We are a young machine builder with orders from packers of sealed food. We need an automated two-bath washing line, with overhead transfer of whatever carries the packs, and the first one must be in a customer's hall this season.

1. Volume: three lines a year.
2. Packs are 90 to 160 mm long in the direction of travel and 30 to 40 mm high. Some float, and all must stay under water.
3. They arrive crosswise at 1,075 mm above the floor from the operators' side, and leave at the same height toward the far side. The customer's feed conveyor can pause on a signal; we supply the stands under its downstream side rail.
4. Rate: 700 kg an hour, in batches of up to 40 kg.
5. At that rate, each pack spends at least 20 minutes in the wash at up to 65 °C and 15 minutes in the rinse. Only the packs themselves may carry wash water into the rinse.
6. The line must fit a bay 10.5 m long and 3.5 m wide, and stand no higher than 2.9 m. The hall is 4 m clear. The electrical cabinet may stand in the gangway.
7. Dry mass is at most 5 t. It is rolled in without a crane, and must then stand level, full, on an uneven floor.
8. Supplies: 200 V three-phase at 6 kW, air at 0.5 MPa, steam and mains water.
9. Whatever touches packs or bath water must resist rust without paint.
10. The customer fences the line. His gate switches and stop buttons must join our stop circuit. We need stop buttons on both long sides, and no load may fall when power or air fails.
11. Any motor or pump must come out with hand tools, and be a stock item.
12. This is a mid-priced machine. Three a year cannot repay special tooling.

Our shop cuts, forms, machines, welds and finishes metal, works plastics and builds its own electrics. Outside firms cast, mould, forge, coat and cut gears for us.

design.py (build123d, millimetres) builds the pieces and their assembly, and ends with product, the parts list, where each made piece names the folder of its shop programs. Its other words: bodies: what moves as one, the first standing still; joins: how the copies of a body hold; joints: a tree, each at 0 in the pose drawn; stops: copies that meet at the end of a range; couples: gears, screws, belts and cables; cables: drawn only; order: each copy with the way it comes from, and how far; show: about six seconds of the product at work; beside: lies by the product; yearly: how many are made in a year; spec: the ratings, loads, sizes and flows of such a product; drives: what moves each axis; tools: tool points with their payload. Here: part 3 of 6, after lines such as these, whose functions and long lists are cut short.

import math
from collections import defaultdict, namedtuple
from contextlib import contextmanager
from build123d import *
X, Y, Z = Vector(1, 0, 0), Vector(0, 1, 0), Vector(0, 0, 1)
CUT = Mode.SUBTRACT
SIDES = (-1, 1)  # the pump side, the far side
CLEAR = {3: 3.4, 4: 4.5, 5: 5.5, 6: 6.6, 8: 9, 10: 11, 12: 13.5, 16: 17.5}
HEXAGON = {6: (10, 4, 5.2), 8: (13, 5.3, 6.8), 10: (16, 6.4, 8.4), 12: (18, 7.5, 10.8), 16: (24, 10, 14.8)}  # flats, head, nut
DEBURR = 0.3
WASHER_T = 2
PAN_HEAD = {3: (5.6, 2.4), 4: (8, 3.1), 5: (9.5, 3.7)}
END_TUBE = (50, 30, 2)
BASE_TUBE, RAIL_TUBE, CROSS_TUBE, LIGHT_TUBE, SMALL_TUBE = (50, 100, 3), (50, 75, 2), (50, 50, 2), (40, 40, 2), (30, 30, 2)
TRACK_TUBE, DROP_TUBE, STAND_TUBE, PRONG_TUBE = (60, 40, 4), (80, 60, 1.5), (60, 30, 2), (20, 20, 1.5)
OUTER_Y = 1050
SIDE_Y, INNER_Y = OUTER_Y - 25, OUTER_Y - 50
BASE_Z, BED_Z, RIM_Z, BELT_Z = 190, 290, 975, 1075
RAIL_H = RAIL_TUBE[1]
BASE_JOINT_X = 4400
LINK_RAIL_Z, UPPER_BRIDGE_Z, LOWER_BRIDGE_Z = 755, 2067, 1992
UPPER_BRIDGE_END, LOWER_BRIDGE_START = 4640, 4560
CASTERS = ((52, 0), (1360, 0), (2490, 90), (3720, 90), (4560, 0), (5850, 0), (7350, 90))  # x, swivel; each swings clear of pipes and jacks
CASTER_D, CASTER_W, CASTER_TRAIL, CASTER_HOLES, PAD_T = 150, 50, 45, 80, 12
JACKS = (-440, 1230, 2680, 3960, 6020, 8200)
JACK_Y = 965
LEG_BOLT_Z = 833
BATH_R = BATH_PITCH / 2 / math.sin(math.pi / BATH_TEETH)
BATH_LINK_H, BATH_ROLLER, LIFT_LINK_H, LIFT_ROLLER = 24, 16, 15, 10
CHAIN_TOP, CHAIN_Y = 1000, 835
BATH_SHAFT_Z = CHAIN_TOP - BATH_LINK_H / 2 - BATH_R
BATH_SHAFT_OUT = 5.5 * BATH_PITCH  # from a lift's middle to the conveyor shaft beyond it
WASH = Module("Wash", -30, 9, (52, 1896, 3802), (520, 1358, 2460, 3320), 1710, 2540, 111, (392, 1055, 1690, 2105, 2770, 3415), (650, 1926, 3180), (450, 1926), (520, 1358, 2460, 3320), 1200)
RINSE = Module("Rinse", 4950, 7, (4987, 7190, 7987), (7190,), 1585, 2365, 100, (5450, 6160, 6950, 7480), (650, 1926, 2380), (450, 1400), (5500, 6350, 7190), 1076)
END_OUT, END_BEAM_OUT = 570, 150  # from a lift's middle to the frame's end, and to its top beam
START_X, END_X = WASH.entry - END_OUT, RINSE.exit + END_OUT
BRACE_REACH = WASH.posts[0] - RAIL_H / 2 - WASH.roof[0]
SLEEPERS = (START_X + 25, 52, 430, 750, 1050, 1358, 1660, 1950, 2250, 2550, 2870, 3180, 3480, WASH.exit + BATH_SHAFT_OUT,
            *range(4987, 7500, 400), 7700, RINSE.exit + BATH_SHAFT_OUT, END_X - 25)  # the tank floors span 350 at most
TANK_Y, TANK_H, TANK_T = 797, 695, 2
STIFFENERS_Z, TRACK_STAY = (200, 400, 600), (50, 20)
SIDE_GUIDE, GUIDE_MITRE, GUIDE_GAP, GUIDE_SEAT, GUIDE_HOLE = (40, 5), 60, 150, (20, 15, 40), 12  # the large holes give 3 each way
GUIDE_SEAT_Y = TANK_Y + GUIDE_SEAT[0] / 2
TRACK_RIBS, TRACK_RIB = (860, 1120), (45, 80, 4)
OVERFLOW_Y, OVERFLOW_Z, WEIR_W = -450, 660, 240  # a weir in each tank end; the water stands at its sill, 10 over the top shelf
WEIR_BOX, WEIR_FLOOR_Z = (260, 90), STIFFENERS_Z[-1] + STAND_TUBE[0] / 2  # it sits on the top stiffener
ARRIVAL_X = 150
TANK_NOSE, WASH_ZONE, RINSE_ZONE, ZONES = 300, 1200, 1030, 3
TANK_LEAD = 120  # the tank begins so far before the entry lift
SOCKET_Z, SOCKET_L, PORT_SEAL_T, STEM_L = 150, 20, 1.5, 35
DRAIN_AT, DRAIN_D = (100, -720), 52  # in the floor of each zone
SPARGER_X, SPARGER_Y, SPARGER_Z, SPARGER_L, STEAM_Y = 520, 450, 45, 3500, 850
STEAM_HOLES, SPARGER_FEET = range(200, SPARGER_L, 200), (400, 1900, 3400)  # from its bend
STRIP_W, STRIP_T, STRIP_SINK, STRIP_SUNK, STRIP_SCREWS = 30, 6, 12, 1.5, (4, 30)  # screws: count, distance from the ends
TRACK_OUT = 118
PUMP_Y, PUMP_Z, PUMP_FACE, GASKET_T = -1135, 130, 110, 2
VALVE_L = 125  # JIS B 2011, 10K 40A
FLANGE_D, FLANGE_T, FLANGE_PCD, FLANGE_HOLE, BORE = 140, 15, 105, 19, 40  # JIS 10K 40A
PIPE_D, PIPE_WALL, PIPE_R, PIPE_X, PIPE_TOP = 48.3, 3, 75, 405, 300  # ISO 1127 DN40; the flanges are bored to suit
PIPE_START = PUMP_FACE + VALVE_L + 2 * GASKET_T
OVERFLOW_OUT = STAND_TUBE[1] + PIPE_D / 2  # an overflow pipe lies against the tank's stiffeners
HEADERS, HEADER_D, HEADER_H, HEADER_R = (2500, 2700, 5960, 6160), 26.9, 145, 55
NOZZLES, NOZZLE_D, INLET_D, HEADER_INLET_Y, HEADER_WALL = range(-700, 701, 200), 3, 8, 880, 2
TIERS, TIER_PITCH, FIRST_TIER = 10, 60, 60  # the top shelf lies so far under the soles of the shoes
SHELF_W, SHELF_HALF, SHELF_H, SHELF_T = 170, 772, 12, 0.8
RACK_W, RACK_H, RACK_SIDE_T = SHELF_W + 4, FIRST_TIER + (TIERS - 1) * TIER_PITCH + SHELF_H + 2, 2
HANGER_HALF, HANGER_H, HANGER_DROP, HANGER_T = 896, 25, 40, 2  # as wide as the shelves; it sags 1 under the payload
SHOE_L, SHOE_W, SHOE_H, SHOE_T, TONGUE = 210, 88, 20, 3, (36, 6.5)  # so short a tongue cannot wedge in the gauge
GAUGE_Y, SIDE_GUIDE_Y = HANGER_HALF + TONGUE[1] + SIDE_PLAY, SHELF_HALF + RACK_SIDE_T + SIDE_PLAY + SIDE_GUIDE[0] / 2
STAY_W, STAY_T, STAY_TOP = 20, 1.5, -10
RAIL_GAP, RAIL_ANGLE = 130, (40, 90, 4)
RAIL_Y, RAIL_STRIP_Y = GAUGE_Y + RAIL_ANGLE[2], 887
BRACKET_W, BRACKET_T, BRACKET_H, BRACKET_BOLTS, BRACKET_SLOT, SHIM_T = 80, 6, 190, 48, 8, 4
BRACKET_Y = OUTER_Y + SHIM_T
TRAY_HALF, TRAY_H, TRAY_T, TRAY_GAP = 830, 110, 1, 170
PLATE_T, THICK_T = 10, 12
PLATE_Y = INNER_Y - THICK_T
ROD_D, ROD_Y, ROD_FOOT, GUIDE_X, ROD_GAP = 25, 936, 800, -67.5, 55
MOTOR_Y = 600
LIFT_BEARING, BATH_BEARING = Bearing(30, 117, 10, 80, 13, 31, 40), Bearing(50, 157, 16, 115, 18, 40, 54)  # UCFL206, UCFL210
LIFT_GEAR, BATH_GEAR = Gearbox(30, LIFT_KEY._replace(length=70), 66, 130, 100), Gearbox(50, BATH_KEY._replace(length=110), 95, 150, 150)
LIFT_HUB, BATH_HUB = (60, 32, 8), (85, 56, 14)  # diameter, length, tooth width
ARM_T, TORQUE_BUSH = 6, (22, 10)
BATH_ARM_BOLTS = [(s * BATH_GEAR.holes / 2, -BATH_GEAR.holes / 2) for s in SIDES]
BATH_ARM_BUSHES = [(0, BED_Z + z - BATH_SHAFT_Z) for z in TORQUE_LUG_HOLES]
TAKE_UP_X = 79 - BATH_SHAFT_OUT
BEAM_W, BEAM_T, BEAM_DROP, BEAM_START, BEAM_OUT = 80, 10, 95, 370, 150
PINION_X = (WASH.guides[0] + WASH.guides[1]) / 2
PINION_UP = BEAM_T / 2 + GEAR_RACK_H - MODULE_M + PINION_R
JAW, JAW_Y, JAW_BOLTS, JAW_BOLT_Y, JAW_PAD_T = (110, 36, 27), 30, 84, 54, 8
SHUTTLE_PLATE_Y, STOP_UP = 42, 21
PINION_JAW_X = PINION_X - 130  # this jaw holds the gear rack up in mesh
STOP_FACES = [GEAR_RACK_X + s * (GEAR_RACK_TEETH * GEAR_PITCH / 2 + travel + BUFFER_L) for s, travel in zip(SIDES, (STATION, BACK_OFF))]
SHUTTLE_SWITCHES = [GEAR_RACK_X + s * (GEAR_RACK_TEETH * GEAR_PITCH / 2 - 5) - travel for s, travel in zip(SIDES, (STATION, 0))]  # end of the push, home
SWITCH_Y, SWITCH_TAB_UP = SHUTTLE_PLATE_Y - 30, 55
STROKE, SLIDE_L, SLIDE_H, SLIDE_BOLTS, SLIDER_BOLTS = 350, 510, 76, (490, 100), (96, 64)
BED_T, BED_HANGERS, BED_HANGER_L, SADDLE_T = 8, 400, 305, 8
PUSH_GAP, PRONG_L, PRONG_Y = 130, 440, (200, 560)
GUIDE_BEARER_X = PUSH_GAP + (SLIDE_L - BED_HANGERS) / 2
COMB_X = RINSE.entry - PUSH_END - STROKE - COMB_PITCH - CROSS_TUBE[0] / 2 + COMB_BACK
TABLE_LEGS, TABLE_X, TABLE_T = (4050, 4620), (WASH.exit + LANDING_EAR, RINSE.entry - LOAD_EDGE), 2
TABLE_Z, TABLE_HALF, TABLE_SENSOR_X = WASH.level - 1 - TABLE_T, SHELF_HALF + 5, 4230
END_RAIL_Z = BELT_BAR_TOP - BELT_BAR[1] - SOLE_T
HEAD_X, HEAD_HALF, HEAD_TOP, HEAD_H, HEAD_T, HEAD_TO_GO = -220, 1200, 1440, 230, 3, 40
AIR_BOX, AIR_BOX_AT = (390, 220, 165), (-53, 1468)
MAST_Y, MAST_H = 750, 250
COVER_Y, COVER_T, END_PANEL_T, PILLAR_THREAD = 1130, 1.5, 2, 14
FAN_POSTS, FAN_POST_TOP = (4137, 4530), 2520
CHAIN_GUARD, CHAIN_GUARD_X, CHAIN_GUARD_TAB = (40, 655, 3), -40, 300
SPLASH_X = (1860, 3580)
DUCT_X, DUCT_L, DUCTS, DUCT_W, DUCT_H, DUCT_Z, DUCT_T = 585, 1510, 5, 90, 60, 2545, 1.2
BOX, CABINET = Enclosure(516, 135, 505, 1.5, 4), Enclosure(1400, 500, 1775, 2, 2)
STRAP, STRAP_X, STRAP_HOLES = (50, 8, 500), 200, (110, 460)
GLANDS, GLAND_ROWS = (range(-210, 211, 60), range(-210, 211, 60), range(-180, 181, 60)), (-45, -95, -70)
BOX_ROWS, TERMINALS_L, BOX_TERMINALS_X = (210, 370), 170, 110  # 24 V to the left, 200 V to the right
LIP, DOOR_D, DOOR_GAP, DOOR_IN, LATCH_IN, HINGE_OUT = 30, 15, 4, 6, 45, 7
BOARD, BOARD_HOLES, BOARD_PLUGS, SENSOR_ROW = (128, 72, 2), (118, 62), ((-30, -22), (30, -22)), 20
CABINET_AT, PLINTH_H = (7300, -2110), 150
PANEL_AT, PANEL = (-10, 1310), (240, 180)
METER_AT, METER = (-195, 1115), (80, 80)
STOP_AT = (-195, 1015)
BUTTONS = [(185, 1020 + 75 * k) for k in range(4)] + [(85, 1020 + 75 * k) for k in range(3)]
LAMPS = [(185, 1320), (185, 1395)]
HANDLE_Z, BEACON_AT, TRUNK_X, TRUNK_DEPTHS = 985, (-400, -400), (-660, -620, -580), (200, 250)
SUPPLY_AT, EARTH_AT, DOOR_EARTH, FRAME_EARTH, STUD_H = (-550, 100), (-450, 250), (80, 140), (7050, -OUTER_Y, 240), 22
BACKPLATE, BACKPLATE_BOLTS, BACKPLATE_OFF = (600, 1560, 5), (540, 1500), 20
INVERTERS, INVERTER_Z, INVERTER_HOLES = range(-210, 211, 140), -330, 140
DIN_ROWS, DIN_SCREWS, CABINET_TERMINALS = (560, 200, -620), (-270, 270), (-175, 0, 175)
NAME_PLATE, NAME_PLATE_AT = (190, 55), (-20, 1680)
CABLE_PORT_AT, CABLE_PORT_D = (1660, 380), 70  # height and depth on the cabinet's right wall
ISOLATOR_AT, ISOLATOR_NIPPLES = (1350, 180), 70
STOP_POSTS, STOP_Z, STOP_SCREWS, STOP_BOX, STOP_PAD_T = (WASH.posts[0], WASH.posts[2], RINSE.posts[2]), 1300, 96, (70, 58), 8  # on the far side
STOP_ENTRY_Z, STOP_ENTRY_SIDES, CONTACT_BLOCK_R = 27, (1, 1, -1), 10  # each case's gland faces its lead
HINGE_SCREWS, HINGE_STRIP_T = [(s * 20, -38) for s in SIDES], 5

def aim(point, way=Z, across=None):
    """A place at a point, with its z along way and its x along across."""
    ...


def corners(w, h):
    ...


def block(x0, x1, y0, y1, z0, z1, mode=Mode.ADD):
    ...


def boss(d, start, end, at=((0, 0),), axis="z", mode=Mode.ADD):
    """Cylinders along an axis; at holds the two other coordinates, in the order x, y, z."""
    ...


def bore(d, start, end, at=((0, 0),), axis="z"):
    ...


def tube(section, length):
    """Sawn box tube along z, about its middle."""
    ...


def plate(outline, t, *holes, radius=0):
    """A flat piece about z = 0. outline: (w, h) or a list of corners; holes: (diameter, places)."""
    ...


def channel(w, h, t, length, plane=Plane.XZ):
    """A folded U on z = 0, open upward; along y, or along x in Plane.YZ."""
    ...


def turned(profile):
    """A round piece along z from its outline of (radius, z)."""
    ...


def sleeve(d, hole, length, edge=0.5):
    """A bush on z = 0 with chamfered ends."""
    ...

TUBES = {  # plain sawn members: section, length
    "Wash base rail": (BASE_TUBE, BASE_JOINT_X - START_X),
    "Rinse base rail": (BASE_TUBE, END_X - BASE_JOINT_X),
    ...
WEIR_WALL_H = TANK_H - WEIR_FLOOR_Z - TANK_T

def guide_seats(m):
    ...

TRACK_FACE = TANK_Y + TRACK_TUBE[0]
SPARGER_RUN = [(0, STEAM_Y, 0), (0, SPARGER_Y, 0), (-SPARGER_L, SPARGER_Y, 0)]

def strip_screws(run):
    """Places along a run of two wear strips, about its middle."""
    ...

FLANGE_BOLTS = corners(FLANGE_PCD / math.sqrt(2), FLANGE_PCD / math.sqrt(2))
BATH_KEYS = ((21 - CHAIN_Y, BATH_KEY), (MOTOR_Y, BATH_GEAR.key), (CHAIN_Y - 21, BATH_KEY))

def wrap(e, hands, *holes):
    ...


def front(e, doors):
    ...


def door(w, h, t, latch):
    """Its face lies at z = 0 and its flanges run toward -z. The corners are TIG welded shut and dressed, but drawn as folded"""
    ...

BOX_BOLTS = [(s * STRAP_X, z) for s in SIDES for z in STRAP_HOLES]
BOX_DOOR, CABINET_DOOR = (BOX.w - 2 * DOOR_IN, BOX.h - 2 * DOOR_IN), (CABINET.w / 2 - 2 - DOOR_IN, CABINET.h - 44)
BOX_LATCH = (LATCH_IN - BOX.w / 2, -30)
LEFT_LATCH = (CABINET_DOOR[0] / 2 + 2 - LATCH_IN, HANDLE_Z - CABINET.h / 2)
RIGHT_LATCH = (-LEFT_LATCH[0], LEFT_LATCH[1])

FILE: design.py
def door_middle(e, size, hand):
    return Vector(hand * ((e.w - size[0]) / 2 - DOOR_IN), e.h / 2, e.depth + e.t + DOOR_GAP + DOOR_D)


def door_earth(e, size, hand):
    return door_middle(e, size, hand) + (hand * (size[0] / 2 - DOOR_EARTH[0]), DOOR_EARTH[1] - size[1] / 2, -e.t)


def on_door(at):
    return at[0], at[1] - CABINET.h / 2


def make_box_strap():
    with BuildPart() as part:
        block(-STRAP[0] / 2, STRAP[0] / 2, 0, STRAP[2], -STRAP[1], 0)
        bore(8, -STRAP[1], 0, [(0, z) for z in STRAP_HOLES])
    return part.part


def make_box_wrap():
    return wrap(BOX, [1], (CLEAR[8], BOX_BOLTS))


def make_box_roof():
    return plate((BOX.w, BOX.depth), BOX.t)


def make_box_floor():
    return plate((BOX.w, BOX.depth), BOX.floor, (20, [(x, y + BOX.depth / 2) for row, y in zip(GLANDS, GLAND_ROWS) for x in row]))


def make_box_front():
    return front(BOX, 1)


def make_box_door():
    return door(*BOX_DOOR, BOX.t, BOX_LATCH)


def seal(e, doors):
    """Foam on an enclosure's rim; the door's edge lands 5 or more inside its width and squeezes it by a third."""
    with BuildPart() as part:
        with BuildSketch():
            Rectangle(e.w - 2, e.h - 2)
            with GridLocations(e.w / doors, 1, doors, 1):
                RectangleRounded(e.w / doors - 2 * LIP + 2, e.h - 2 * LIP + 2, 9, mode=CUT)
        extrude(amount=1.5 * DOOR_GAP)
    return part.part


def make_box_seal():
    return seal(BOX, 1)


def make_cabinet_seal():
    return seal(CABINET, 2)


def make_air_box():
    """Open at the back, with a window to the gauge; drawn with its face on z = 0."""
    with BuildPart() as part:
        add(channel(AIR_BOX[0], AIR_BOX[1], COVER_T, AIR_BOX[2]))
        block(-145, 55, -45, 40, 0, COVER_T, CUT)
    return part.part


def make_air_box_lid():
    return plate(AIR_BOX[:2], COVER_T, (CLEAR[5], [(-95, -40), (5, -40)]), radius=3)


def make_air_unit():
    """Filter, regulator and dump valve, hanging from z = 0, the gauge toward -y."""
    with BuildPart() as part:
        block(-80, 80, -25, 25, -60, 0)
        boss(40, -135, -60, [(-52, 0), (0, 0)])
        block(35, 70, -16, 16, -110, -60)
        boss(44, -48, -20, [(0, -70)], "y")
        bore(5, -12, 0, [(-50, 0), (50, 0)])
    return part.part


def make_cabinet_wrap():
    height, depth = ISOLATOR_AT
    with BuildPart() as part:
        add(wrap(CABINET, SIDES))
        bore(CABLE_PORT_D, 0, CABINET.w, [CABLE_PORT_AT], "x")
        bore(32.5, 0, CABINET.w, [(height + s * ISOLATOR_NIPPLES / 2, depth) for s in SIDES], "x")
    return part.part


def make_cable_port():
    """A membrane grommet, pierced on site for the fence's gate switches and stop buttons."""
    r, under = CABLE_PORT_D / 2 - 0.1, -CABINET.t - 0.1
    return turned([(r - 4, -6), (r - 1, -6), (r + 0.8, under), (r, under), (r, 0), (r + 12, 0), (r + 9, 8), (r - 2, 8), (r - 6, 3), (0, 3), (0, 1), (r - 4, 1)])


def make_isolator():
    """Its back lies at z = 0; the supply passes in and out through its two nipples."""
    nipples = [(0, s * ISOLATOR_NIPPLES / 2) for s in SIDES]
    with BuildPart() as part:
        with BuildSketch():
            RectangleRounded(90, 130, 8)
        extrude(amount=70)
        boss(62, 70, 76)
        block(-7, 7, -30, 30, 76, 98)
        bore(8, -7, 7, [(18, 87)], "x")  # for a padlock
        boss(32, -11, 0, nipples)
        bore(21, -11, 20, nipples)
    return part.part


def make_name_plate():
    return plate(NAME_PLATE, 1, radius=4)


def make_cabinet_roof():
    at = [(x, CABINET.depth / 2 - z) for x in TRUNK_X for z in TRUNK_DEPTHS]
    return plate((CABINET.w, CABINET.depth), 4, (20, at + [(BEACON_AT[0], BEACON_AT[1] + CABINET.depth / 2)]))


def make_cabinet_floor():
    return plate((CABINET.w, CABINET.depth), CABINET.floor, (32.5, [(SUPPLY_AT[0], CABINET.depth / 2 - SUPPLY_AT[1])]))


def make_cabinet_front():
    return front(CABINET, 2)


def make_left_door():
    return door(*CABINET_DOOR, CABINET.t, LEFT_LATCH)


def make_right_door():
    with BuildPart() as part:
        add(door(*CABINET_DOOR, CABINET.t, RIGHT_LATCH))
        with BuildSketch():
            with Locations(*[on_door(at) for at in [STOP_AT, *BUTTONS, *LAMPS]]):
                Circle(11.2)  # IEC 60947-5-1, 22 mm
            for at, (w, h) in ((PANEL_AT, PANEL), (METER_AT, METER)):
                with Locations(on_door(at)):
                    Rectangle(w - 34, h - 14)
                    with GridLocations(w - 16, 1, 2, 1):
                        Circle(CLEAR[4] / 2)
        extrude(amount=-CABINET.t, mode=CUT)
    return part.part


def make_plinth_rail():
    return tube(LIGHT_TUBE, CABINET.w)


def make_plinth_tie():
    return tube(LIGHT_TUBE, CABINET.depth - 80)


def make_plinth_post():
    return tube(LIGHT_TUBE, PLINTH_H - 80)


def make_backplate():
    taps = [(x, INVERTER_Z + s * INVERTER_HOLES / 2) for x in INVERTERS for s in SIDES] + [(x, z) for x in DIN_SCREWS for z in DIN_ROWS]
    return plate(BACKPLATE[:2], BACKPLATE[2], (CLEAR[8], corners(*BACKPLATE_BOLTS)), (5, taps), radius=5)


def make_backplate_bearer():
    with BuildPart() as part:
        Box(BACKPLATE_OFF, BACKPLATE_OFF, BACKPLATE[0])
        bore(8, -BACKPLATE_OFF, BACKPLATE_OFF, [(0, s * BACKPLATE_BOLTS[0] / 2) for s in SIDES], "y")
    return part.part


def make_hinge_leaf():
    """The fixed half, about the y axis; its wing lies on a wall at x = -HINGE_OUT."""
    with BuildPart() as part:
        boss(6, -30, 30, axis="y")
        for s in SIDES:
            boss(12, s * 12, s * 30, axis="y")
            block(-HINGE_OUT, -1, s * 12, s * 30, -9, -2)
        block(-HINGE_OUT, 3 - HINGE_OUT, -30, 30, -48, -8)
        bore(CLEAR[5], -HINGE_OUT, 0, HINGE_SCREWS, "x")
    return part.part


def make_hinge_knuckle():
    with BuildPart() as part:
        boss(12, -11.9, 11.9, axis="y")
        block(-HINGE_OUT, -2, -11.9, 11.9, 1, 6)
        block(wing := -HINGE_OUT - DOOR_IN, -4, -11.9, 11.9, 4.2, 7)
        block(wing, wing + 4, -30, 30, 5, 12.5)
        bore(6.1, -12, 12, axis="y")
    return part.part


CAM_Z = -DOOR_D - DOOR_GAP - 2


def make_latch_housing():
    return turned([(5.05, CAM_Z + 0.6), (11, CAM_Z + 0.6), (11, 0), (14, 0), (13, 4), (5.05, 4)])


def latch_spindle(grip):
    with BuildPart() as part:
        boss(10, CAM_Z, 4)
        boss(20, 4, 14)
        block(-3.5, 3.5, -3.5, 3.5, CAM_Z - 2.8, CAM_Z)
        with BuildSketch(Plane.XY.offset(14)), Locations((0, 20 - grip / 2)):
            RectangleRounded(12 + grip / 12, grip, 5)
        extrude(amount=12)
        block(-1, 1, -4, 4, 18, 26, CUT)  # keyhole
        bore(5, CAM_Z - 3, CAM_Z + 10)
    return part.part


def make_latch_knob():
    return latch_spindle(40)


def make_handle_housing():
    return make_latch_housing()


def make_door_handle():
    return latch_spindle(104)


def make_latch_cam():
    with BuildPart() as part:
        with BuildSketch(Plane.YZ.offset(-9)):  # its ramps draw the door on to the seal
            Polygon((-11, -1.5), (11, -1.5), (11, -1), (5, 1.5), (-5, 1.5), (-11, -1), align=None)
        extrude(amount=39)
        Box(7.2, 7.2, 3, mode=CUT)
    return part.part


def make_panel_nut():
    with BuildPart() as part:
        with BuildSketch():
            RegularPolygon(13.5, 6, major_radius=False)
            Circle(11, mode=CUT)
        extrude(amount=5)
    return part.part


def make_gland():
    with BuildPart() as part:
        add(turned([(0, -8), (10, -8), (10, 0), (11, 0), (11, 20), (8, 26), (0, 26)]))
        with BuildSketch():
            RegularPolygon(12, 6, major_radius=False)
        extrude(amount=5)
        bore(14.5, -8, 26)
    return part.part


def make_blanking_plug():
    with BuildPart() as part:
        add(hexagon(24, 4))
        boss(20, -8, 0)
    return part.part


def make_exhaust_silencer():
    with BuildPart() as part:
        add(make_blanking_plug())
        add(turned([(0, 4), (11, 4), (9, 45), (0, 45)]))
        bore(12.5, -8, 38)
    return part.part


def make_supply_gland():
    return turned([(10.5, -10), (16, -10), (16, 0), (20, 0), (20, 26), (14, 34), (10.5, 34)])


def make_grommet():
    return turned([(10, -4), (12, -4), (13.7, -DUCT_T - 0.1), (12.9, -DUCT_T - 0.1), (12.9, 0), (16, 0), (16, 2), (10, 2)])


def make_earth_stud():
    return turned([(0, 0), (15, 0), (15, 3), (6, 3), (6, 16), (3, 16), (3, STUD_H), (0, STUD_H)])


def din_rail(length, holes=()):
    """EN 60715 top-hat rail, 35 x 7.5, along x on z = 0."""
    half = [(13.5, 0), (13.5, 6.5), (17.5, 6.5), (17.5, 7.5), (12.5, 7.5), (12.5, 1)]
    with BuildPart() as part:
        with BuildSketch(Plane.YZ):
            Polygon(*half, *[(-y, z) for y, z in half[::-1]], align=None)
        extrude(amount=length / 2, both=True)
        if holes:
            bore(CLEAR[5], 0, 1, [(x, 0) for x in holes])
    return part.part


def make_box_rail():
    return din_rail(420)


def make_cabinet_rail():
    return din_rail(560, DIN_SCREWS)


def rail_device(w, h, depth, ways=1):
    """A stepped housing whose foot clips over a 35 mm rail on z = 0."""
    with BuildPart() as part:
        block(-w / 2, w / 2, -h / 2, h / 2, 7.5, 0.7 * depth)
        block(-w / 2, w / 2, -h / 4, h / 4, 0.7 * depth, depth)
        add(rail_clips(w))
        if ways > 1:
            with Locations((0, 0, depth)), GridLocations(w / ways, 1, ways - 1, 1):
                Box(1, h, 0.8 * depth, mode=CUT)
    return part.part


def rail_clips(w):
    with BuildPart() as part:
        with BuildSketch(Plane.YZ):
            Polygon((17.5, 7.5), (17.5, 6.5), (17, 6.5), (17.7, 4), (19, 4), (19, 8), (17.5, 8), align=None)
            mirror(about=Plane.YZ)
        extrude(amount=w / 2, both=True)
    return part.part


def make_terminal_strip():
    return rail_device(TERMINALS_L, 50, 48, 25)


def make_signal_strip():
    return rail_device(TERMINALS_L, 50, 56, 25)


def make_valve_manifold():
    return rail_device(130, 90, 70, 5)


def make_main_breaker():
    return rail_device(75, 130, 80, 3)


def make_branch_breakers():
    return rail_device(432, 85, 75, 8)


def make_control_breaker():
    return rail_device(36, 85, 75, 2)


def make_power_supply():
    return rail_device(60, 125, 120)


def make_contactor():
    return rail_device(55, 90, 95)


def make_motor_starters():
    return rail_device(270, 100, 95, 6)


def make_controller():
    return rail_device(400, 100, 90, 10)


def make_safety_relay():
    return rail_device(45, 100, 115)


def make_board_carrier():
    half = BOARD[0] / 2 + 3
    with BuildPart() as part:
        block(-half, half, -39, 39, 7.5, 11)
        add(rail_clips(2 * half))
        boss(7, 11, 18, corners(*BOARD_HOLES))
        bore(3, 10, 18, corners(*BOARD_HOLES))
    return part.part


def make_sensor_board():
    with BuildPart() as part:
        block(-BOARD[0] / 2, BOARD[0] / 2, -BOARD[1] / 2, BOARD[1] / 2, 0, BOARD[2])
        bore(3.2, 0, BOARD[2], corners(*BOARD_HOLES))
    return part.part


def make_inverter():
    with BuildPart() as part:
        block(-36, 36, -62, 62, 3, 125)
        chamfer(part.edges().group_by(Axis.Z)[-1], 4)
        block(-36, 36, -78, 78, 0, 3)
        block(-24, 24, 10, 48, 123, 125, CUT)
        bore(CLEAR[5], 0, 3, [(0, s * INVERTER_HOLES / 2) for s in SIDES])
    return part.part


def instrument(size, depth):
    w, h = size
    with BuildPart() as part:
        with BuildSketch():
            RectangleRounded(w, h, 4)
        extrude(amount=10)
        block(18 - w / 2, w / 2 - 18, 8 - h / 2, h / 2 - 8, -depth, 0)
        bore(4, 0, 8, [(s * (w / 2 - 8), 0) for s in SIDES])
    return part.part


def make_touch_panel():
    with BuildPart() as part:
        add(instrument(PANEL, 50))
        add(make_touch_screen(), mode=CUT)
    return part.part


def make_touch_screen():
    with BuildPart() as part:
        block(22 - PANEL[0] / 2, PANEL[0] / 2 - 22, 20 - PANEL[1] / 2, PANEL[1] / 2 - 20, 8, 10)
    return part.part


def make_temperature_controller():
    return instrument(METER, 70)


def panel_device(head):
    return turned([(0, -45), (CONTACT_BLOCK_R, -45), (CONTACT_BLOCK_R, -14), (11, -14), (11, 0), *head])


def make_push_button():
    return panel_device([(15, 0), (15, 10), (12, 10), (12, 14), (0, 14)])


def make_pilot_lamp():
    return panel_device([(15, 0), (15, 8), (11, 16), (0, 19)])


def make_stop_button():
    return panel_device([(15, 0), (15, 16), (20, 18), (20, 28), (14, 33), (0, 34)])


def make_stop_station():
    """The case of a stop button, with its cable gland; its back is on z = 0."""
    side, depth = STOP_BOX
    with BuildPart() as part:
        with BuildSketch():
            RectangleRounded(side, side, 8)
        extrude(amount=depth)
        block(-15, 15, -STOP_SCREWS / 2 - 10, STOP_SCREWS / 2 + 10, 0, 3)
        boss(18, side / 2, side / 2 + 20, [(0, STOP_ENTRY_Z)], "x")
        block(-30, 30, -30, 30, 3, depth - 6, CUT)
        bore(6.5, 0, side / 2 + 20, [(0, STOP_ENTRY_Z)], "x")
        bore(22, depth - 6, depth)
        bore(CLEAR[5], 0, 3, [(0, s * STOP_SCREWS / 2) for s in SIDES])
    return part.part


def make_stop_pad():
    return plate((60, STOP_SCREWS + 24), STOP_PAD_T, (5, [(0, s * STOP_SCREWS / 2) for s in SIDES]), radius=5)


def make_beacon_base():
    with BuildPart() as part:
        add(turned([(0, -12), (10, -12), (10, 0), (58, 0), (58, 100), (52, 110), (0, 110)]))
        bore(56, -60, -48, [(0, 55)], "y")
    return part.part


def make_beacon_dome():
    return turned([(46, 110), (50, 110), (47, 185), (34, 202), (0, 206), (0, 202), (32, 198), (43, 183)])


# ---------------------------------------------------------------- fasteners

def hexagon(flats, height):
    with BuildPart() as part:
        with BuildSketch():
            RegularPolygon(flats / 2, 6, major_radius=False)
        extrude(amount=height)
    return part.part


def bolt(d, length):
    with BuildPart() as part:
        add(hexagon(*HEXAGON[d][:2]))
        boss(d, -length, 0)
    return part.part


def nut(d, flats, height):
    with BuildPart() as part:
        add(hexagon(flats, height))
        bore(d, 0, height)
    return part.part


def pan_screw(d, length, head):
    r, h = head[0] / 2, head[1]
    return turned([(0, -length), (d / 2, -length), (d / 2, 0), (r, 0), (r, 0.45 * h), (0.6 * r, h), (0, h)])


def make_nut_m16():
    return nut(16, *HEXAGON[16][::2])


def make_nut_m12():
    return nut(12, *HEXAGON[12][::2])


def make_nut_m10():
    return nut(10, *HEXAGON[10][::2])


def make_nut_m8():
    return nut(8, *HEXAGON[8][::2])


def make_jack_nut():
    return nut(20, 30, 10)


def make_sensor_nut():
    return nut(18, 24, 4)


def make_gland_nut():
    return nut(32, 41, 7)


def make_washer_m10():
    return sleeve(20, 10.5, WASHER_T, DEBURR)


def make_nut_m5():
    return nut(5, 8, 4.7)


def make_wide_washer():
    return sleeve(24, 8.4, WASHER_T, DEBURR)


def make_guide_washer():
    return sleeve(22, 6.6, WASHER_T, DEBURR)


def make_set_screw():
    return turned([(0, -12), (3.4, -12), (4, -11.4), (4, 0), (2.2, 0), (2.2, -4.5), (0, -4.5)])


def make_collar_screw():
    return turned([(0, -6), (2.4, -6), (3, -5.4), (3, 0), (1.6, 0), (1.6, -3), (0, -3)])


def make_strip_screw():
    return turned([(0, -10), (2, -10), (2, -2.48), (4.48, 0), (0, 0)])


def make_lid_screw():
    return pan_screw(4.2, 9.5, PAN_HEAD[4])


FASTENERS = {  # standard, diameter, length
    "Bolt M6x12": ("ISO4017", 6, 12),
    "Bolt M6x20": ("ISO4017", 6, 20),
    "Bolt M6x35": ("ISO4017", 6, 35),
    "Bolt M6x40": ("ISO4017", 6, 40),
    "Bolt M6x50": ("ISO4017", 6, 50),
    "Bolt M8x12": ("ISO4017", 8, 12),
    "Bolt M8x20": ("ISO4017", 8, 20),
    "Bolt M8x40": ("ISO4017", 8, 40),
    "Bolt M8x55": ("ISO4017", 8, 55),
    "Bolt M8x70": ("ISO4017", 8, 70),
    "Bolt M10x16": ("ISO4017", 10, 16),
    "Bolt M10x25": ("ISO4017", 10, 25),
    "Bolt M10x50": ("ISO4017", 10, 50),
    "Bolt M12x70": ("ISO4017", 12, 70),
    "Bolt M16x50": ("ISO4017", 16, 50),
    "Screw M3x8": ("ISO7045", 3, 8),
    "Screw M4x8": ("ISO7045", 4, 8),
    "Screw M5x10": ("ISO7045", 5, 10),
    "Screw M5x12": ("ISO7045", 5, 12),
}


def make_bolt_m6x12():
    return bolt(6, 12)


def make_bolt_m6x20():
    return bolt(6, 20)


def make_bolt_m6x35():
    return bolt(6, 35)


def make_bolt_m6x40():
    return bolt(6, 40)


def make_bolt_m6x50():
    return bolt(6, 50)


def make_bolt_m8x12():
    return bolt(8, 12)


def make_bolt_m8x20():
    return bolt(8, 20)


def make_bolt_m8x40():
    return bolt(8, 40)


def make_bolt_m8x55():
    return bolt(8, 55)


def make_bolt_m8x70():
    return bolt(8, 70)


def make_bolt_m10x16():
    return bolt(10, 16)


def make_bolt_m10x25():
    return bolt(10, 25)


def make_bolt_m10x50():
    return bolt(10, 50)


def make_bolt_m12x70():
    return bolt(12, 70)


def make_bolt_m16x50():
    return bolt(16, 50)


def make_screw_m3x8():
    return pan_screw(3, 8, PAN_HEAD[3])


def make_screw_m4x8():
    return pan_screw(4, 8, PAN_HEAD[4])


def make_screw_m5x10():
    return pan_screw(5, 10, PAN_HEAD[5])


def make_screw_m5x12():
    return pan_screw(5, 12, PAN_HEAD[5])


# ---------------------------------------------------------------- the layout: where each copy goes, what holds it, and when it goes in

places, bodies = defaultdict(list), defaultdict(list, frame=[])
joins, order, joints, stops, couples, drives, tools, members = [], [], [], [], [], [], [], []


def plain(vector):
    return [round(v, 3) for v in Vector(vector)]


def upright(x, y, z):
    """A place for a flat piece that stands along the line."""
    return aim((x, y, z), -Y, X)


class Bench:
    """Lays out copies about a local origin, for one body, and notes the steps of their assembly."""

    def __init__(self, at=Location(), body="frame", steps=order):
        self.at, self.body, self.steps = at, body, steps

    def on(self, place=Location(), body=None):
        return Bench(self.at * place, body or self.body, self.steps)

    def point(self, p=(0, 0, 0)):
        return plain((self.at * Pos(Vector(p))).position)

    def way(self, v):
        return plain((self.at * Pos(v)).position - self.at.position)

    def copy(self, piece, place=Location(), body=None, **held):
        places[piece].append(self.at * place)
        name = f"{piece}-{len(places[piece])}"
        bodies[body or self.body].append(name)
        joins.extend([name, other, how] for how, others in held.items() for other in others)
        return name

    def put(self, names, move):
        way_in = {"from": self.way(move.normalized()), "travel": round(move.length, 1)} if isinstance(move, Vector) else {"path": [self.way(leg) for leg in move]}
        self.steps.append({"put": names, **(way_in if self.steps else {})})
        return names

    def fit(self, piece, place=Location(), move=Z * 50, body=None, **held):
        """One copy in a step of its own; move, or a list of moves, leads from its place outward."""
        return self.put([self.copy(piece, place, body, **held)], move)[0]

    def fit_all(self, piece, spots, move, **held):
        return self.put([self.copy(piece, place, **held) for place in spots], move)

    def screws(self, piece, points, way, singly=False):
        for batch in [[p] for p in points] if singly else [points]:
            self.fit_all(piece, [aim(p, way) for p in batch], way * (FASTENERS[piece][2] + 1))

    def screws_on(self, washer, piece, points, way):
        self.fit_all(washer, [aim(p, way) for p in points], way * (FASTENERS[piece][2] + 1))
        self.screws(piece, [Vector(p) + way * WASHER_T for p in points], way)

    def wind(self, piece, place):
        self.steps.append({"put": [name := self.copy(piece, place, "frame")], "in_place": "wound"})
        return name

    @contextmanager
    def aside(self, name, *moves):
        """A group that is built aside and then brought in."""
        yield (bench := Bench(self.at, self.body, []))
        first = not self.steps
        self.steps.append({"group": name, "steps": bench.steps})
        self.steps.append({"put": ["@" + name]} if first else {"put": ["@" + name], "path": [self.way(move) for move in moves]})

    def joint(self, name, kind, at, axis, on="frame", **more):
        joints.append({"name": name, "type": kind, "on": on, "moves": name, "at": self.point(at), "axis": self.way(axis), **more})

    def member(self, piece, centre, along, move, across=None):
        """A tube of the frame, TIG welded to every tube that it butts on."""
        (w, h, _), length = TUBES[piece]
        across = across or (X if along == Y else Y)
        half = Vector([abs(v) for v in across * w + along.cross(across) * h + along * length]) / 2
        low, high = Vector(centre) - half, Vector(centre) + half
        shared = lambda a, b: sorted(min(p, q) - max(u, v) for p, q, u, v in zip(high, b, low, a))
        met = [name for name, a, b in members if abs(shared(a, b)[0]) < 0.01 and shared(a, b)[1] > 10]
        members.append((self.fit(piece, aim(centre, along, across), move, weld=met), low, high))
        return members[-1][0]

    def tube_at(self, *p):
        return [name for name, a, b in members if all(u <= v <= w for u, v, w in zip(a, self.point(p), b))]

def drive(joint, by, rated, peak, speed, brake=False):
    drives.append({"joint": joint, "by": list(by), "rated": rated, "peak": peak, "speed": speed, "brake": brake})


def lift_benches(m):
    """Both lifts of a module, each with its x toward the bath; far is the way to the line's far side."""
    return [(f"{m.name.lower()} {end}", Bench(Pos(x, 0, 0) * Rot(0, 0, 90 - 90 * far)), far) for end, x, far in (("entry", m.entry, 1), ("exit", m.exit, -1))]


def lay_base(line):
    z = (BASE_Z + BED_Z) / 2
    with line.aside("base") as b:
        for s in SIDES:
            b.member("Wash base rail", ((START_X + BASE_JOINT_X) / 2, s * SIDE_Y, z), X, s * Y * 100)
            b.member("Rinse base rail", ((BASE_JOINT_X + END_X) / 2, s * SIDE_Y, z), X, s * Y * 100)
            for x in SLEEPERS if s < 0 else ():
                b.member("Sleeper", (x, 0, z), Y, Z * 150)
        for s in SIDES:
            for x, _ in CASTERS:
                b.fit("Caster pad", Pos(x, s * SIDE_Y, BASE_Z - PAD_T / 2), -Z * 50, weld=b.tube_at(x, s * SIDE_Y, z))
            for x in JACKS:
                b.fit("Jack pad", aim((x, s * JACK_Y, BASE_Z - 10), Z, s * X), -Z * 50, weld=b.tube_at(x, s * SIDE_Y, z))
        b.fit_all("Jack nut", [aim((x, s * JACK_Y, BASE_Z - 20), -Z) for x in JACKS for s in SIDES], -Z * 30)
        b.fit_all("Jack foot", [Pos(x, s * JACK_Y, 0) for x in JACKS for s in SIDES], -Z * 60)
        casters = [b.on(Pos(x, s * SIDE_Y, BASE_Z - PAD_T) * Rot(0, 0, swivel)) for s in SIDES for x, swivel in CASTERS]
        axle = aim((-CASTER_TRAIL, 0, CASTER_D / 2 - BASE_Z + PAD_T), Y)
        for c in casters:
            c.put([c.copy("Caster fork"), c.copy("Caster wheel", axle), c.copy("Caster tyre", axle)], -Z * 200)
            for s in SIDES:
                c.fit_all("Bolt M10x16", [aim((k * CASTER_HOLES / 2, s * CASTER_HOLES / 2, -6), -Z) for k in SIDES], [-Z * 17, s * Y * 10, -Z * 180])


PUMPS = [WASH.entry - TANK_LEAD + TANK_NOSE + (k + 0.5) * WASH_ZONE for k in range(ZONES)]
TRACK_TOPS = (CHAIN_TOP - BATH_LINK_H, CHAIN_TOP - BATH_LINK_H - 2 * BATH_R)
sockets = []


def lay_tank(line, m, shells):
    """shells: piece, length, its sockets, and whether it lies as drawn (1) or turned round (-1)."""
    with line.aside(f"{m.name} tank", Z * 800) as b:
        x, walls = m.entry - TANK_LEAD, []
        ends = [b.fit("Tank end", aim((x - TANK_T / 2, 0, BED_Z), X))]
        for piece, length, holes, way in shells:
            zone = b.on(aim((x + length / 2, 0, BED_Z), Z, way * X))
            walls.append(zone.fit(piece, move=way * X * 50, weld=(ends + walls)[-1:]))
            for u, s, z in holes:
                zone.fit("Probe socket", aim((u, s * TANK_Y, z), s * Y), s * Y * 30, weld=walls[-1:])
                sockets.append((x + length / 2 + way * u, way * s, BED_Z + z))
            if holes:
                zone.fit("Drain cock", aim((*DRAIN_AT, 0), -Z, -Y), -Z * 50, weld=walls[-1:])
            x += length
        ends.append(b.fit("Tank end", aim((x + TANK_T / 2, 0, BED_Z), X), X * 50, weld=walls[-1:]))
        if m is WASH:
            lay_sparger(zone.on(Pos(SPARGER_X, 0, SPARGER_Z)), walls[-1])
        for end, face, s in zip(ends, (m.entry - TANK_LEAD - TANK_T, x + TANK_T), SIDES):
            stiffeners = b.fit_all("Tank stiffener", [aim((face + s * STAND_TUBE[1] / 2, 0, BED_Z + z), Y, Z) for z in STIFFENERS_Z], s * X * 50, weld=[end])
            lay_overflow(b.on(aim((face, OVERFLOW_Y, BED_Z + WEIR_FLOOR_Z), Z, -s * Y)), end, stiffeners)
            upper, lower = (b.fit(f"{m.name} track", aim((m.middle, s * (TANK_Y + 30), top - STRIP_T - 20), s * X, s * Y), s * Y * 80, weld=walls) for top in TRACK_TOPS)
            if m is WASH:
                b.fit_all("Track rib", [aim((u, s * TANK_Y, TRACK_TOPS[1] - STRIP_T - TRACK_TUBE[1]), s * X, s * Y) for u in TRACK_RIBS], s * Y * 80, weld=[walls[1], lower])
            lay_side_guide(b.on(aim((m.middle, 0, BED_Z + TANK_H), Z, s * X)), m, upper)
    joins.append([walls[0], line.tube_at(m.posts[0], 0, BED_Z - 5)[0], "weld"])  # fixed at one end; the other slides as it warms
    return walls


def lay_overflow(b, end, stiffeners):
    """The box outside a tank end's weir, and its pipe to the floor drain."""
    with b.aside(f"overflow {len(places['Weir floor']) + 1}", Y * 60) as g:
        floor = g.fit("Weir floor", weld=[end])
        g.fit("Weir wall", aim((0, WEIR_BOX[1], TANK_T + WEIR_WALL_H / 2), -Y), weld=[end, floor])
        g.fit("Overflow pipe", Pos(0, OVERFLOW_OUT, 0), -Z * 50, weld=[floor, stiffeners[0]])


def lay_side_guide(b, m, carrier):
    b.fit_all("Guide seat", [aim((x, GUIDE_SEAT_Y, -GUIDE_SEAT[1] / 2), X) for x in guide_seats(m)], Z * 50, weld=[carrier])
    b.fit(f"{m.name} side guide", aim((0, SIDE_GUIDE_Y, SIDE_GUIDE[1] / 2), X))
    b.screws_on("Guide washer", "Bolt M6x20", [(x, GUIDE_SEAT_Y, SIDE_GUIDE[1]) for x in guide_seats(m)], Z)


def lay_sparger(b, wall):
    with b.aside("sparger", -Y * 100, Z * 800) as g:
        pipe = g.fit("Steam sparger", weld=[wall])
        g.fit("Sparger cap", aim(SPARGER_RUN[-1], -X), -X * 30, weld=[pipe])
        g.fit_all("Sparger foot", [aim((-x, SPARGER_Y, 0), X) for x in SPARGER_FEET], -Z * 30, weld=[pipe])
    b.fit("Steam valve", Pos(0, STEAM_Y, 0), Y * 50, weld=[pipe])


def lay_instruments(line):
    """Thermometers on the pump side and probes on the far side, each on a bonded seal,"""
    for _, at, back, _ in PHOTO_SENSORS:
        line.fit("Photo sensor", aim(at - back * 12, back), back * 70)
        line.fit("Sensor nut", aim(at + back * 2, back), back * 70)
    for x, s, z in sockets:
        b = line.on(aim((x, s * (TANK_Y + SOCKET_L + PORT_SEAL_T), z), s * Y))
        b.fit("Port seal", Pos(0, 0, -PORT_SEAL_T), Z * 260)
        b.put([b.copy(piece) for piece in (("Thermometer", "Thermometer dial") if s < 0 else ("Level probe",))], Z * 280)


def lay_strips(line, piece, x, y, top, length, way):
    """way: the direction in which chain or rack slides over them."""
    line.fit_all(piece, [aim((x + s * length / 4, y, top), Z, way) for s in SIDES], Z * 20)
    line.fit_all("Strip screw", [Pos(x + u, y, top - STRIP_SUNK) for u in strip_screws(length)], Z * 15)


def lay_frame(line, m):
    middle = sum(m.inside) / 2
    for s in SIDES:
        y, out = s * SIDE_Y, s * Y * 200
        for x in m.posts[::2]:
            line.member(f"{m.name} post", (x, y, (BED_Z + m.top - RAIL_H) / 2), Z, out)
        for x in m.legs:
            line.member("Leg", (x, y, (BED_Z + RIM_Z - RAIL_H) / 2), Z, Z * 200)
            line.screws("Bolt M8x70", [(x, s * OUTER_Y, LEG_BOLT_Z)], s * Y)  # for the site's guards
            line.fit("Nut M8", aim((x, s * INNER_Y, LEG_BOLT_Z), -s * Y), -s * Y * 30)
        for low, high, piece in ((RIM_Z, m.deck, "lower"), (m.deck, m.top, "upper")):
            line.member(f"{m.name} side rail", (middle, y, low - RAIL_H / 2), X, out)
            line.member(f"{m.name} {piece} mullion", (m.posts[1], y, (low + high - RAIL_H) / 2), Z, out)
        rail = line.member(f"{m.name} top rail", (sum(m.roof) / 2, y, m.top - RAIL_H / 2), X, out)
        line.fit_all("Rail cap", [aim((x + end, y, m.top - RAIL_H / 2), X) for x, end in zip(m.roof, SIDES)], out, weld=[rail])
        for top, stays in zip(TRACK_TOPS, (m.stays, m.legs)):  # fitted to touch: the full tank's walls lean on them
            for x in stays:
                line.fit("Track stay", aim((x, s * (INNER_Y + TRACK_FACE) / 2, z := top - STRIP_T - 20), Y), Z * 60, weld=line.tube_at(x, y, z))
        if m is WASH:
            back = BRACE_REACH / 2 - SMALL_TUBE[0] / 2 / math.sqrt(2)
            line.fit("Brace", aim((m.posts[0] - RAIL_H / 2 - back, y, m.top - RAIL_H - back), Z - X, -Z - X), out, weld=[rail, *line.tube_at(m.posts[0], y, m.deck)])
    for (_, b, far), post in zip(lift_benches(m), (m.posts[0] - m.entry, m.exit - m.posts[2])):
        for s in SIDES:
            y, inward = s * (INNER_Y - THICK_T / 2), -s * Y * 40
            foot = b.fit("Foot plate", upright(0, y, 0), inward, weld=b.tube_at(post, s * SIDE_Y, ROD_FOOT))
            head = b.fit("Head plate", upright(0, y, m.shaft_z), inward, weld=b.tube_at(0, s * SIDE_Y, m.top - 10))
            for carrier, z in ((foot, ROD_FOOT - PLATE_T / 2), (head, m.rod_top + PLATE_T / 2)):
                b.fit("Rod lug", aim((GUIDE_X, s * ROD_Y, z), Z, s * X), inward, weld=[carrier])
            if far > 0:
                b.fit("Take-up lug", aim((TAKE_UP_X, s * PLATE_Y, BATH_SHAFT_Z), X, s * Z), inward, weld=[foot])
    for x in (x for x in HEADERS if m.entry < x < m.exit):
        pipe = line.fit("Spray header", Pos(x, 0, RIM_Z), Z * 200, weld=[name for s in SIDES for name in line.tube_at(x, s * SIDE_Y, RIM_Z - 5)])
        line.fit("Hose tail", Pos(x, HEADER_INLET_Y, RIM_Z + HEADER_H), weld=[pipe])
    hang_slide_bed(line, m.exit - PUSH_GAP - SLIDE_L / 2, m.deck - RAIL_H)
    for x in (GUIDE_BEARER_X, *m.bearers):
        line.member("Bearer", (m.entry + x, 0, m.deck - 50), Y, Z * 1000)
    for _, b, _ in lift_benches(m):
        b.fit_all(f"{m.name} shaft guide", [upright(0, s * (SHELF_HALF + RACK_SIDE_T / 2), 0) for s in SIDES], [-X * 80, Z * 1600], weld=b.tube_at(GUIDE_BEARER_X, 0, m.deck - 50))
    length, trays = (m.span - 2 * TRAY_GAP) / 3, []
    for k, x in enumerate((*m.bearers, m.span - PUSH_GAP - (SLIDE_L + BED_HANGERS) / 2)):
        trays.append(line.fit(f"{m.name} drip tray", Pos(m.middle + (k - 1) * length, 0, m.deck - 25), Z * 1000, weld=line.tube_at(m.entry + x, 0, m.deck - 50) + trays[-1:]))
    seat = m.rail_z - STRIP_T - RAIL_ANGLE[2]
    for s in SIDES:
        brackets = []
        for x in m.brackets:
            line.fit("Bracket shim", upright(x, s * (OUTER_Y + SHIM_T / 2), m.top - RAIL_H / 2), s * Y * 100)
            brackets.append(line.fit("Rail bracket", aim((x, s * BRACKET_Y, seat), -s * X, -s * Y), s * Y * 250))
            line.fit("Bracket rib", aim((x, s * (BRACKET_Y + BRACKET_T), seat), s * X, s * Y), s * Y * 100, weld=brackets[-1:])
        bolts = [x + k * BRACKET_BOLTS / 2 for x in m.brackets for k in SIDES]
        line.screws_on("Wide washer", "Bolt M8x70", [(x, s * (BRACKET_Y + BRACKET_T), m.top - RAIL_H / 2) for x in bolts], s * Y)
        line.fit_all("Nut M8", [aim((x, s * INNER_Y, m.top - RAIL_H / 2), -s * Y) for x in bolts], -s * Y * 30)
        line.fit(f"{m.name} overhead rail", aim((m.middle, s * RAIL_Y, seat), -s * X, -s * Y), Z * 300, weld=brackets)
    for x in (-END_BEAM_OUT, m.span + END_BEAM_OUT):
        line.member("Cross beam", (m.entry + x, 0, m.top - RAIL_H / 2), Y, Z * 150)
    beams = [line.member("Cross beam", (m.entry + x, 0, m.top - RAIL_H / 2), Y, Z * 150) for x in m.guides]
    for x, beam in zip(m.guides, beams):
        line.fit("Jaw pad", Pos(m.entry + x, 0, m.top - RAIL_H - JAW_PAD_T / 2), -Z * 50, weld=[beam])
    web = line.fit("Shuttle plate", upright(m.entry + PINION_X, SHUTTLE_PLATE_Y + ARM_T / 2, m.top - BEAM_DROP + PINION_UP), Z * 200, weld=beams[:2])
    line.fit("Pinion jaw pad", Pos(m.entry + PINION_JAW_X, 0, m.top - RAIL_H - JAW_PAD_T / 2), -Z * 50, weld=[web])
    line.fit_all("Stop lug", [aim((m.entry + x + s * THICK_T / 2, 0, m.top - BEAM_DROP + STOP_UP), X) for s, x in zip(SIDES, STOP_FACES)], Z * 200, weld=[web])
    line.fit_all("Sensor tab", [Pos(m.entry + x, SWITCH_Y, m.top - BEAM_DROP + SWITCH_TAB_UP) for x in SHUTTLE_SWITCHES], Z * 200, weld=[web])


def hang_slide_bed(line, x, under):
    hangers = []
    for s in SIDES:
        line.member("Bearer", (x + s * BED_HANGERS / 2, 0, under + 25), Y, Z * 1000)
        hangers.append(line.member("Slide hanger", (x + s * BED_HANGERS / 2, 0, under - BED_HANGER_L / 2), Z, -Z * 50))
    line.fit("Slide bed", Pos(x, 0, under - BED_HANGER_L - BED_T / 2), -Z * 50, weld=hangers)


HEAD_SLIDE = (HEAD_X - 60 + HEAD_TO_GO - STROKE / 2, 0, HEAD_TOP + SADDLE_T + SLIDE_H)
HEAD_BEAM = (HEAD_X - 5, 0, HEAD_SLIDE[2] + BED_T + RAIL_H / 2)


def lay_bridges(line):
    """The frame between the modules and at both ends."""
    start, end, top = WASH.roof[1], RINSE.posts[0] - RAIL_H / 2, TABLE_Z
    for s in SIDES:
        y, out = s * SIDE_Y, s * Y * 200
        line.member("Link rail", ((start + end) / 2, y, LINK_RAIL_Z - RAIL_H / 2), X, out)
        for piece, a, b, z, tip in (("Upper bridge", start, UPPER_BRIDGE_END, UPPER_BRIDGE_Z, UPPER_BRIDGE_END + 1), ("Lower bridge", LOWER_BRIDGE_START, end, LOWER_BRIDGE_Z, LOWER_BRIDGE_START - 1)):
            rail = line.member(piece, ((a + b) / 2, y, z - RAIL_H / 2), X, out)
            line.fit("Rail cap", aim((tip, y, z - RAIL_H / 2), X), out, weld=[rail])
        for x in TABLE_LEGS:
            line.member("Table leg", (x, y, (LINK_RAIL_Z + top) / 2), Z, out)
        rails = [line.member("Table rail", (sum(TABLE_LEGS) / 2, y, top - drop), X, out) for drop in (15, 235)]
        line.fit("Table guard", upright(sum(TABLE_LEGS) / 2, y, top - 125), out, weld=rails)
        for piece, x, inward in (("Infeed rail", START_X, 1), ("Outfeed rail", END_X, -1)):
            line.member("Corner leg", (x + inward * 25, y, BED_Z + TUBES["Corner leg"][1] / 2), Z, out, -inward * X)
            line.member(piece, (x + inward * TUBES[piece][1] / 2, y, END_RAIL_Z - END_TUBE[1] / 2), X, out)
        arm = line.member("Head arm", (HEAD_BEAM[0] - 25 + TUBES["Head arm"][1] / 2, y, HEAD_BEAM[2]), X, out)
        line.fit("Rail cap", aim((HEAD_BEAM[0] - 26, y, HEAD_BEAM[2]), X), out, weld=[arm])
        line.fit("Chain guard", upright(CHAIN_GUARD_X, s * (INNER_Y + 10), HEAD_BEAM[2] + RAIL_H / 2), out, weld=[arm, *line.tube_at(WASH.posts[0], y, WASH.deck)])
    for x in FAN_POSTS:
        post = line.member("Fan post", (x, -SIDE_Y, (UPPER_BRIDGE_Z + FAN_POST_TOP) / 2), Z, -Y * 200)
        line.fit("Rail cap", aim((x, -SIDE_Y, FAN_POST_TOP + 1), Z, Y), weld=[post])
    hang_slide_bed(line, COMB_X + STROKE / 2, UPPER_BRIDGE_Z - RAIL_H)
    x, _, z = HEAD_BEAM
    beams = [line.member("Cross beam", HEAD_BEAM, Y, -X * 500), line.member("Head spine", (x - 25 - TUBES["Head spine"][1] / 2, 0, z - 12.5), X, -X * 500)]
    line.fit("Slide bed", Pos(HEAD_SLIDE) * Pos(0, 0, BED_T / 2), -X * 600, weld=beams)
    for s in SIDES:
        line.member("Sensor mast", (x, s * MAST_Y, z + (RAIL_H + MAST_H) / 2), Z, -X * 500)
    line.member("Sensor bar", (x, 0, z + RAIL_H / 2 + MAST_H + 10), Y, -X * 500)
    line.fit("Splash panel", upright(sum(SPLASH_X) / 2, OUTER_Y + 0.5, (WASH.deck + RIM_Z) / 2 - 13), Y * 100, weld=[name for z in (RIM_Z, WASH.deck) for name in line.tube_at(SPLASH_X[1], SIDE_Y, z - 5)])


def lay_pump(line, k, x, tank):
    b = line.on(Pos(x, PUMP_Y, PUMP_Z))
    for s, piece in zip(SIDES, ("Suction pipe", "Return pipe")):
        saddle = line.fit("Pipe saddle", upright(x + s * PIPE_X, -SIDE_Y, PUMP_Z), -Z * 50, weld=line.tube_at(x + s * PIPE_X, -SIDE_Y, BASE_Z + 5))
        with b.aside(f"{piece} {k}", -Z * 100) as g:
            pipe = g.fit(piece, Pos(0, -PUMP_Y, -PUMP_Z), weld=[saddle])
            g.fit("Pipe collar", Pos(s * PIPE_X, -PUMP_Y, BED_Z - PUMP_Z - 4), Z * 30, weld=[pipe, tank])
            g.fit("Pipe flange", aim((s * PIPE_START, 0, 0), s * X), -s * X * 30, weld=[pipe])
    line.fit("Suction screen", Pos(x - PIPE_X, 0, BED_Z + TANK_T), Z * 700, rests=[tank])
    with b.aside(f"pump set {k}", -Y * 250) as g:
        _, *motor = g.put([g.copy("Pump casing"), g.copy("Pump motor"), g.copy("Pump impeller", body=f"pump {k}")], Z)
        g.joint(f"pump {k}", "hinge", (0, 0, 100), Z)
        drive(f"pump {k}", motor, 1.3, 3, 17000)
        for s, kind in zip(SIDES, ("suction", "return")):
            at = (s * (PUMP_FACE + GASKET_T + VALVE_L / 2), 0, 0)
            g.fit("Flange gasket", aim((s * PUMP_FACE, 0, 0), s * X), s * X * 20)
            g.put([g.copy("Valve body", Pos(at)), g.copy("Valve handwheel", Pos(at), f"{kind} valve {k}")], s * X * 50)
            g.joint(f"{kind} valve {k}", "hinge", (at[0], 0, 170), Z)
            bolt_flanges(g, s * (PUMP_FACE + GASKET_T / 2), s)
    for s in SIDES:
        b.fit("Flange gasket", aim((s * PIPE_START, 0, 0), -s * X), -Y * 200)
        bolt_flanges(b, s * (PIPE_START - GASKET_T / 2), s)


def bolt_flanges(b, x, s):
    grip = FLANGE_T + GASKET_T / 2
    b.screws("Bolt M16x50", [(x + s * grip, y, z) for y, z in FLANGE_BOLTS], s * X, singly=True)
    for y, z in FLANGE_BOLTS:
        b.fit("Nut M16", aim((x - s * grip, y, z), -s * X, Z), -s * X * 19)


def lay_torque_arm(b, piece, middle, far, holes, move=Z, **held):
    """The arm with its two rubber bushes; middle is where its plane meets the shaft. Gives the places of the bushes' bolts."""
    arm = b.fit(piece, upright(*middle), move, **held)
    spots = [middle + Vector(u, -far * TORQUE_BUSH[1] / 2, v) for u, v in holes]
    b.fit_all("Torque bush", [aim(p, far * Y) for p in spots], -far * Y * 30, press=[arm])
    return spots


def lay_shaft(g, at, far, kind, shaft, seats, hub, bearing, chain_y, gear=None, toward=X, bolts=X):
    """A keyed shaft with its gear motor, two sprockets and two flange bearings. Gives the motor's parts and the sprockets."""
    s0, motor, wheels = g.on(aim(at, far * Y, X)), None, {}
    s0.fit(shaft)
    if gear:
        s0.fit(f"{kind} motor key", Pos(0, 0, MOTOR_Y), X * 20)
        face = Vector(at) + far * Y * (MOTOR_Y - gear.width / 2)
        motor = g.put([g.copy(f"{kind} motor", aim(face, far * Y, toward), "frame"), g.copy(f"{kind} motor output", aim(face, far * Y, X))], far * Y * 500)
        g.fit("Collar screw", aim(face + far * Y * (gear.width + 6) - X * (gear.bore / 2 + 6), -X), -X * 20)
    for s in SIDES:
        s0.fit(f"{kind} key", Pos(0, 0, s * seats[-1][0]), X * 20)
        w = s0.on(aim((0, 0, s * chain_y), -s * Z, X))
        wheels[s * far] = w.fit(f"{kind} sprocket", move=-Z * 220)
        w.fit("Set screw", aim((-bearing.bore / 2 - 12, 0, hub[1] / 2), -X), -X * 30)
        place = aim(Vector(at) + s * far * Y * PLATE_Y, -s * far * Y, bolts)
        g.put([g.copy(f"{kind} bearing", place, "frame"), g.copy(f"{kind} bearing insert", place)], s * far * Y * 70)
        g.on(place).fit("Collar screw", aim((-bearing.bore / 2 - 6, 0, bearing.width - 4.5), -X), -X * 20)
    return motor, wheels


def lay_conveyor(line, m):
    name, at, wheels = f"{m.name.lower()} conveyor", (-BATH_SHAFT_OUT, 0, BATH_SHAFT_Z), []
    for s in SIDES:
        for top, way in zip(TRACK_TOPS, (X, -X)):
            lay_strips(line, f"{m.name} track strip", m.middle, s * CHAIN_Y, top, m.span + 2 * TRACK_OUT, way)
    for (_, b, far), body, gear in zip(lift_benches(m), (name + " tail", name), (None, BATH_GEAR)):
        if gear:
            arm = Vector(at) + far * Y * (MOTOR_Y - (gear.width + ARM_T) / 2)
            b.fit("Torque lug", upright(arm.X, arm.Y + far * (TORQUE_BUSH[1] + THICK_T) / 2, BED_Z), weld=b.tube_at(at[0], 0, BED_Z - 5))
        with b.on(body=body).aside(body + " shaft", Z * 500, -X * 60) as g:
            motor, pair = lay_shaft(g, at, far, "Bath", "Bath head shaft" if gear else "Bath tail shaft", BATH_KEYS, BATH_HUB, BATH_BEARING, CHAIN_Y, gear, -Z, Z)
        wheels.append(pair)
        for s in SIDES:
            heights = [at[2] + k * BATH_BEARING.holes / 2 for k in SIDES]
            b.fit_all("Bolt M16x50", [aim((at[0], s * (PLATE_Y - BATH_BEARING.flange), z), -s * Y) for z in heights], [-s * Y * 51, -X * 70, Z * 500])
            b.fit_all("Nut M16", [aim((at[0], s * INNER_Y, z), s * Y) for z in heights], s * Y * 60)
            if not gear:
                b.fit("Nut M10", aim((TAKE_UP_X + PLATE_T / 2, s * (PLATE_Y - 28), at[2]), X), X * 20)
                b.screws("Bolt M10x50", [(at[0] + BATH_BEARING.boss / 2 - 3 + 50, s * (PLATE_Y - 28), at[2])], X)
        b.joint(body, "hinge", at, far * Y)
        if gear:
            with b.aside(name + " torque arm", -far * Y * 50, -X * 150, Z * 950) as g:
                foot_bolts = lay_torque_arm(g, "Bath torque arm", arm, far, BATH_ARM_BUSHES)
            b.screws("Bolt M10x25", [arm + Vector(u, -far * ARM_T / 2, v) for u, v in BATH_ARM_BOLTS], -far * Y)
            b.screws("Bolt M10x25", foot_bolts, -far * Y)
            drive(name, motor, 700, 900, 17)
    # The sensor sees each shoe leave for the exit lift; the chains then run on until it lies against the ledge stops.
    # They may overrun by 40 before the next rack touches this one, and even then the ledges end 10 short of its shoes.
    x, z = m.exit - ARRIVAL_X, CHAIN_TOP - 44
    line.fit("Sensor tab", Pos(x, -TRACK_FACE - 30, z), weld=[f"{m.name} track-1"])
    line.fit("Limit switch", aim((x, -TRACK_FACE - 30, CHAIN_TOP - 4), -Z), Z * 80)
    line.fit("Sensor nut", Pos(x, -TRACK_FACE - 30, z + 2))
    for s in SIDES:
        loop = line.wind(f"{m.name} bath chain", upright(m.entry - BATH_SHAFT_OUT, s * CHAIN_Y, BATH_SHAFT_Z))
        couples.append({"follows": name + " tail", "drive": name, "between": [wheels[0][s], wheels[1][-s]], "belt": loop})


def lay_rack(line, x, z, body, *moves):
    """Gives its hanger, and its shoe and side toward +y and toward -y."""
    with line.on(Pos(x, 0, z), body).aside(f"rack {len(places['Rack hanger']) + 1}", *moves) as g:
        y = SHELF_HALF + RACK_SIDE_T / 2
        sides = [g.fit("Rack side", upright(0, -y, 0))]
        shelves = g.fit_all("Shelf", [Pos(0, 0, -FIRST_TIER - k * TIER_PITCH) for k in range(TIERS)], Y * 20, weld=sides)
        sides.append(g.fit("Rack side", upright(0, y, 0), Y * 20, weld=shelves))
        hanger = g.fit("Rack hanger", move=Z * 80, weld=sides)
        shoes = g.fit_all("Rack shoe", [aim((0, s * (HANGER_HALF - SHOE_W / 2), 0), Z, s * X) for s in SIDES], -Z * 30, weld=[hanger])
        for s in SIDES:
            g.fit("Rack stay", aim((s * (SHELF_W + STAY_T) / 2, 0, 0), X), s * X * 100, weld=[hanger, *shelves])
    return hanger, dict(zip(SIDES, zip(shoes, sides)))


def lay_free_rack(line, name, x, z, entry, travel, **more):
    """A rack that only rests on the chains or the overhead rails; it goes in through the entry lift's shaft."""
    lay_rack(line, x, z, name, X * (entry - x), Z * (3300 - z))
    line.joint(name, "slide", (x, 0, z), X, range=sorted((0, travel)), lifts_off=True, holds_by="load", **more)
    return name
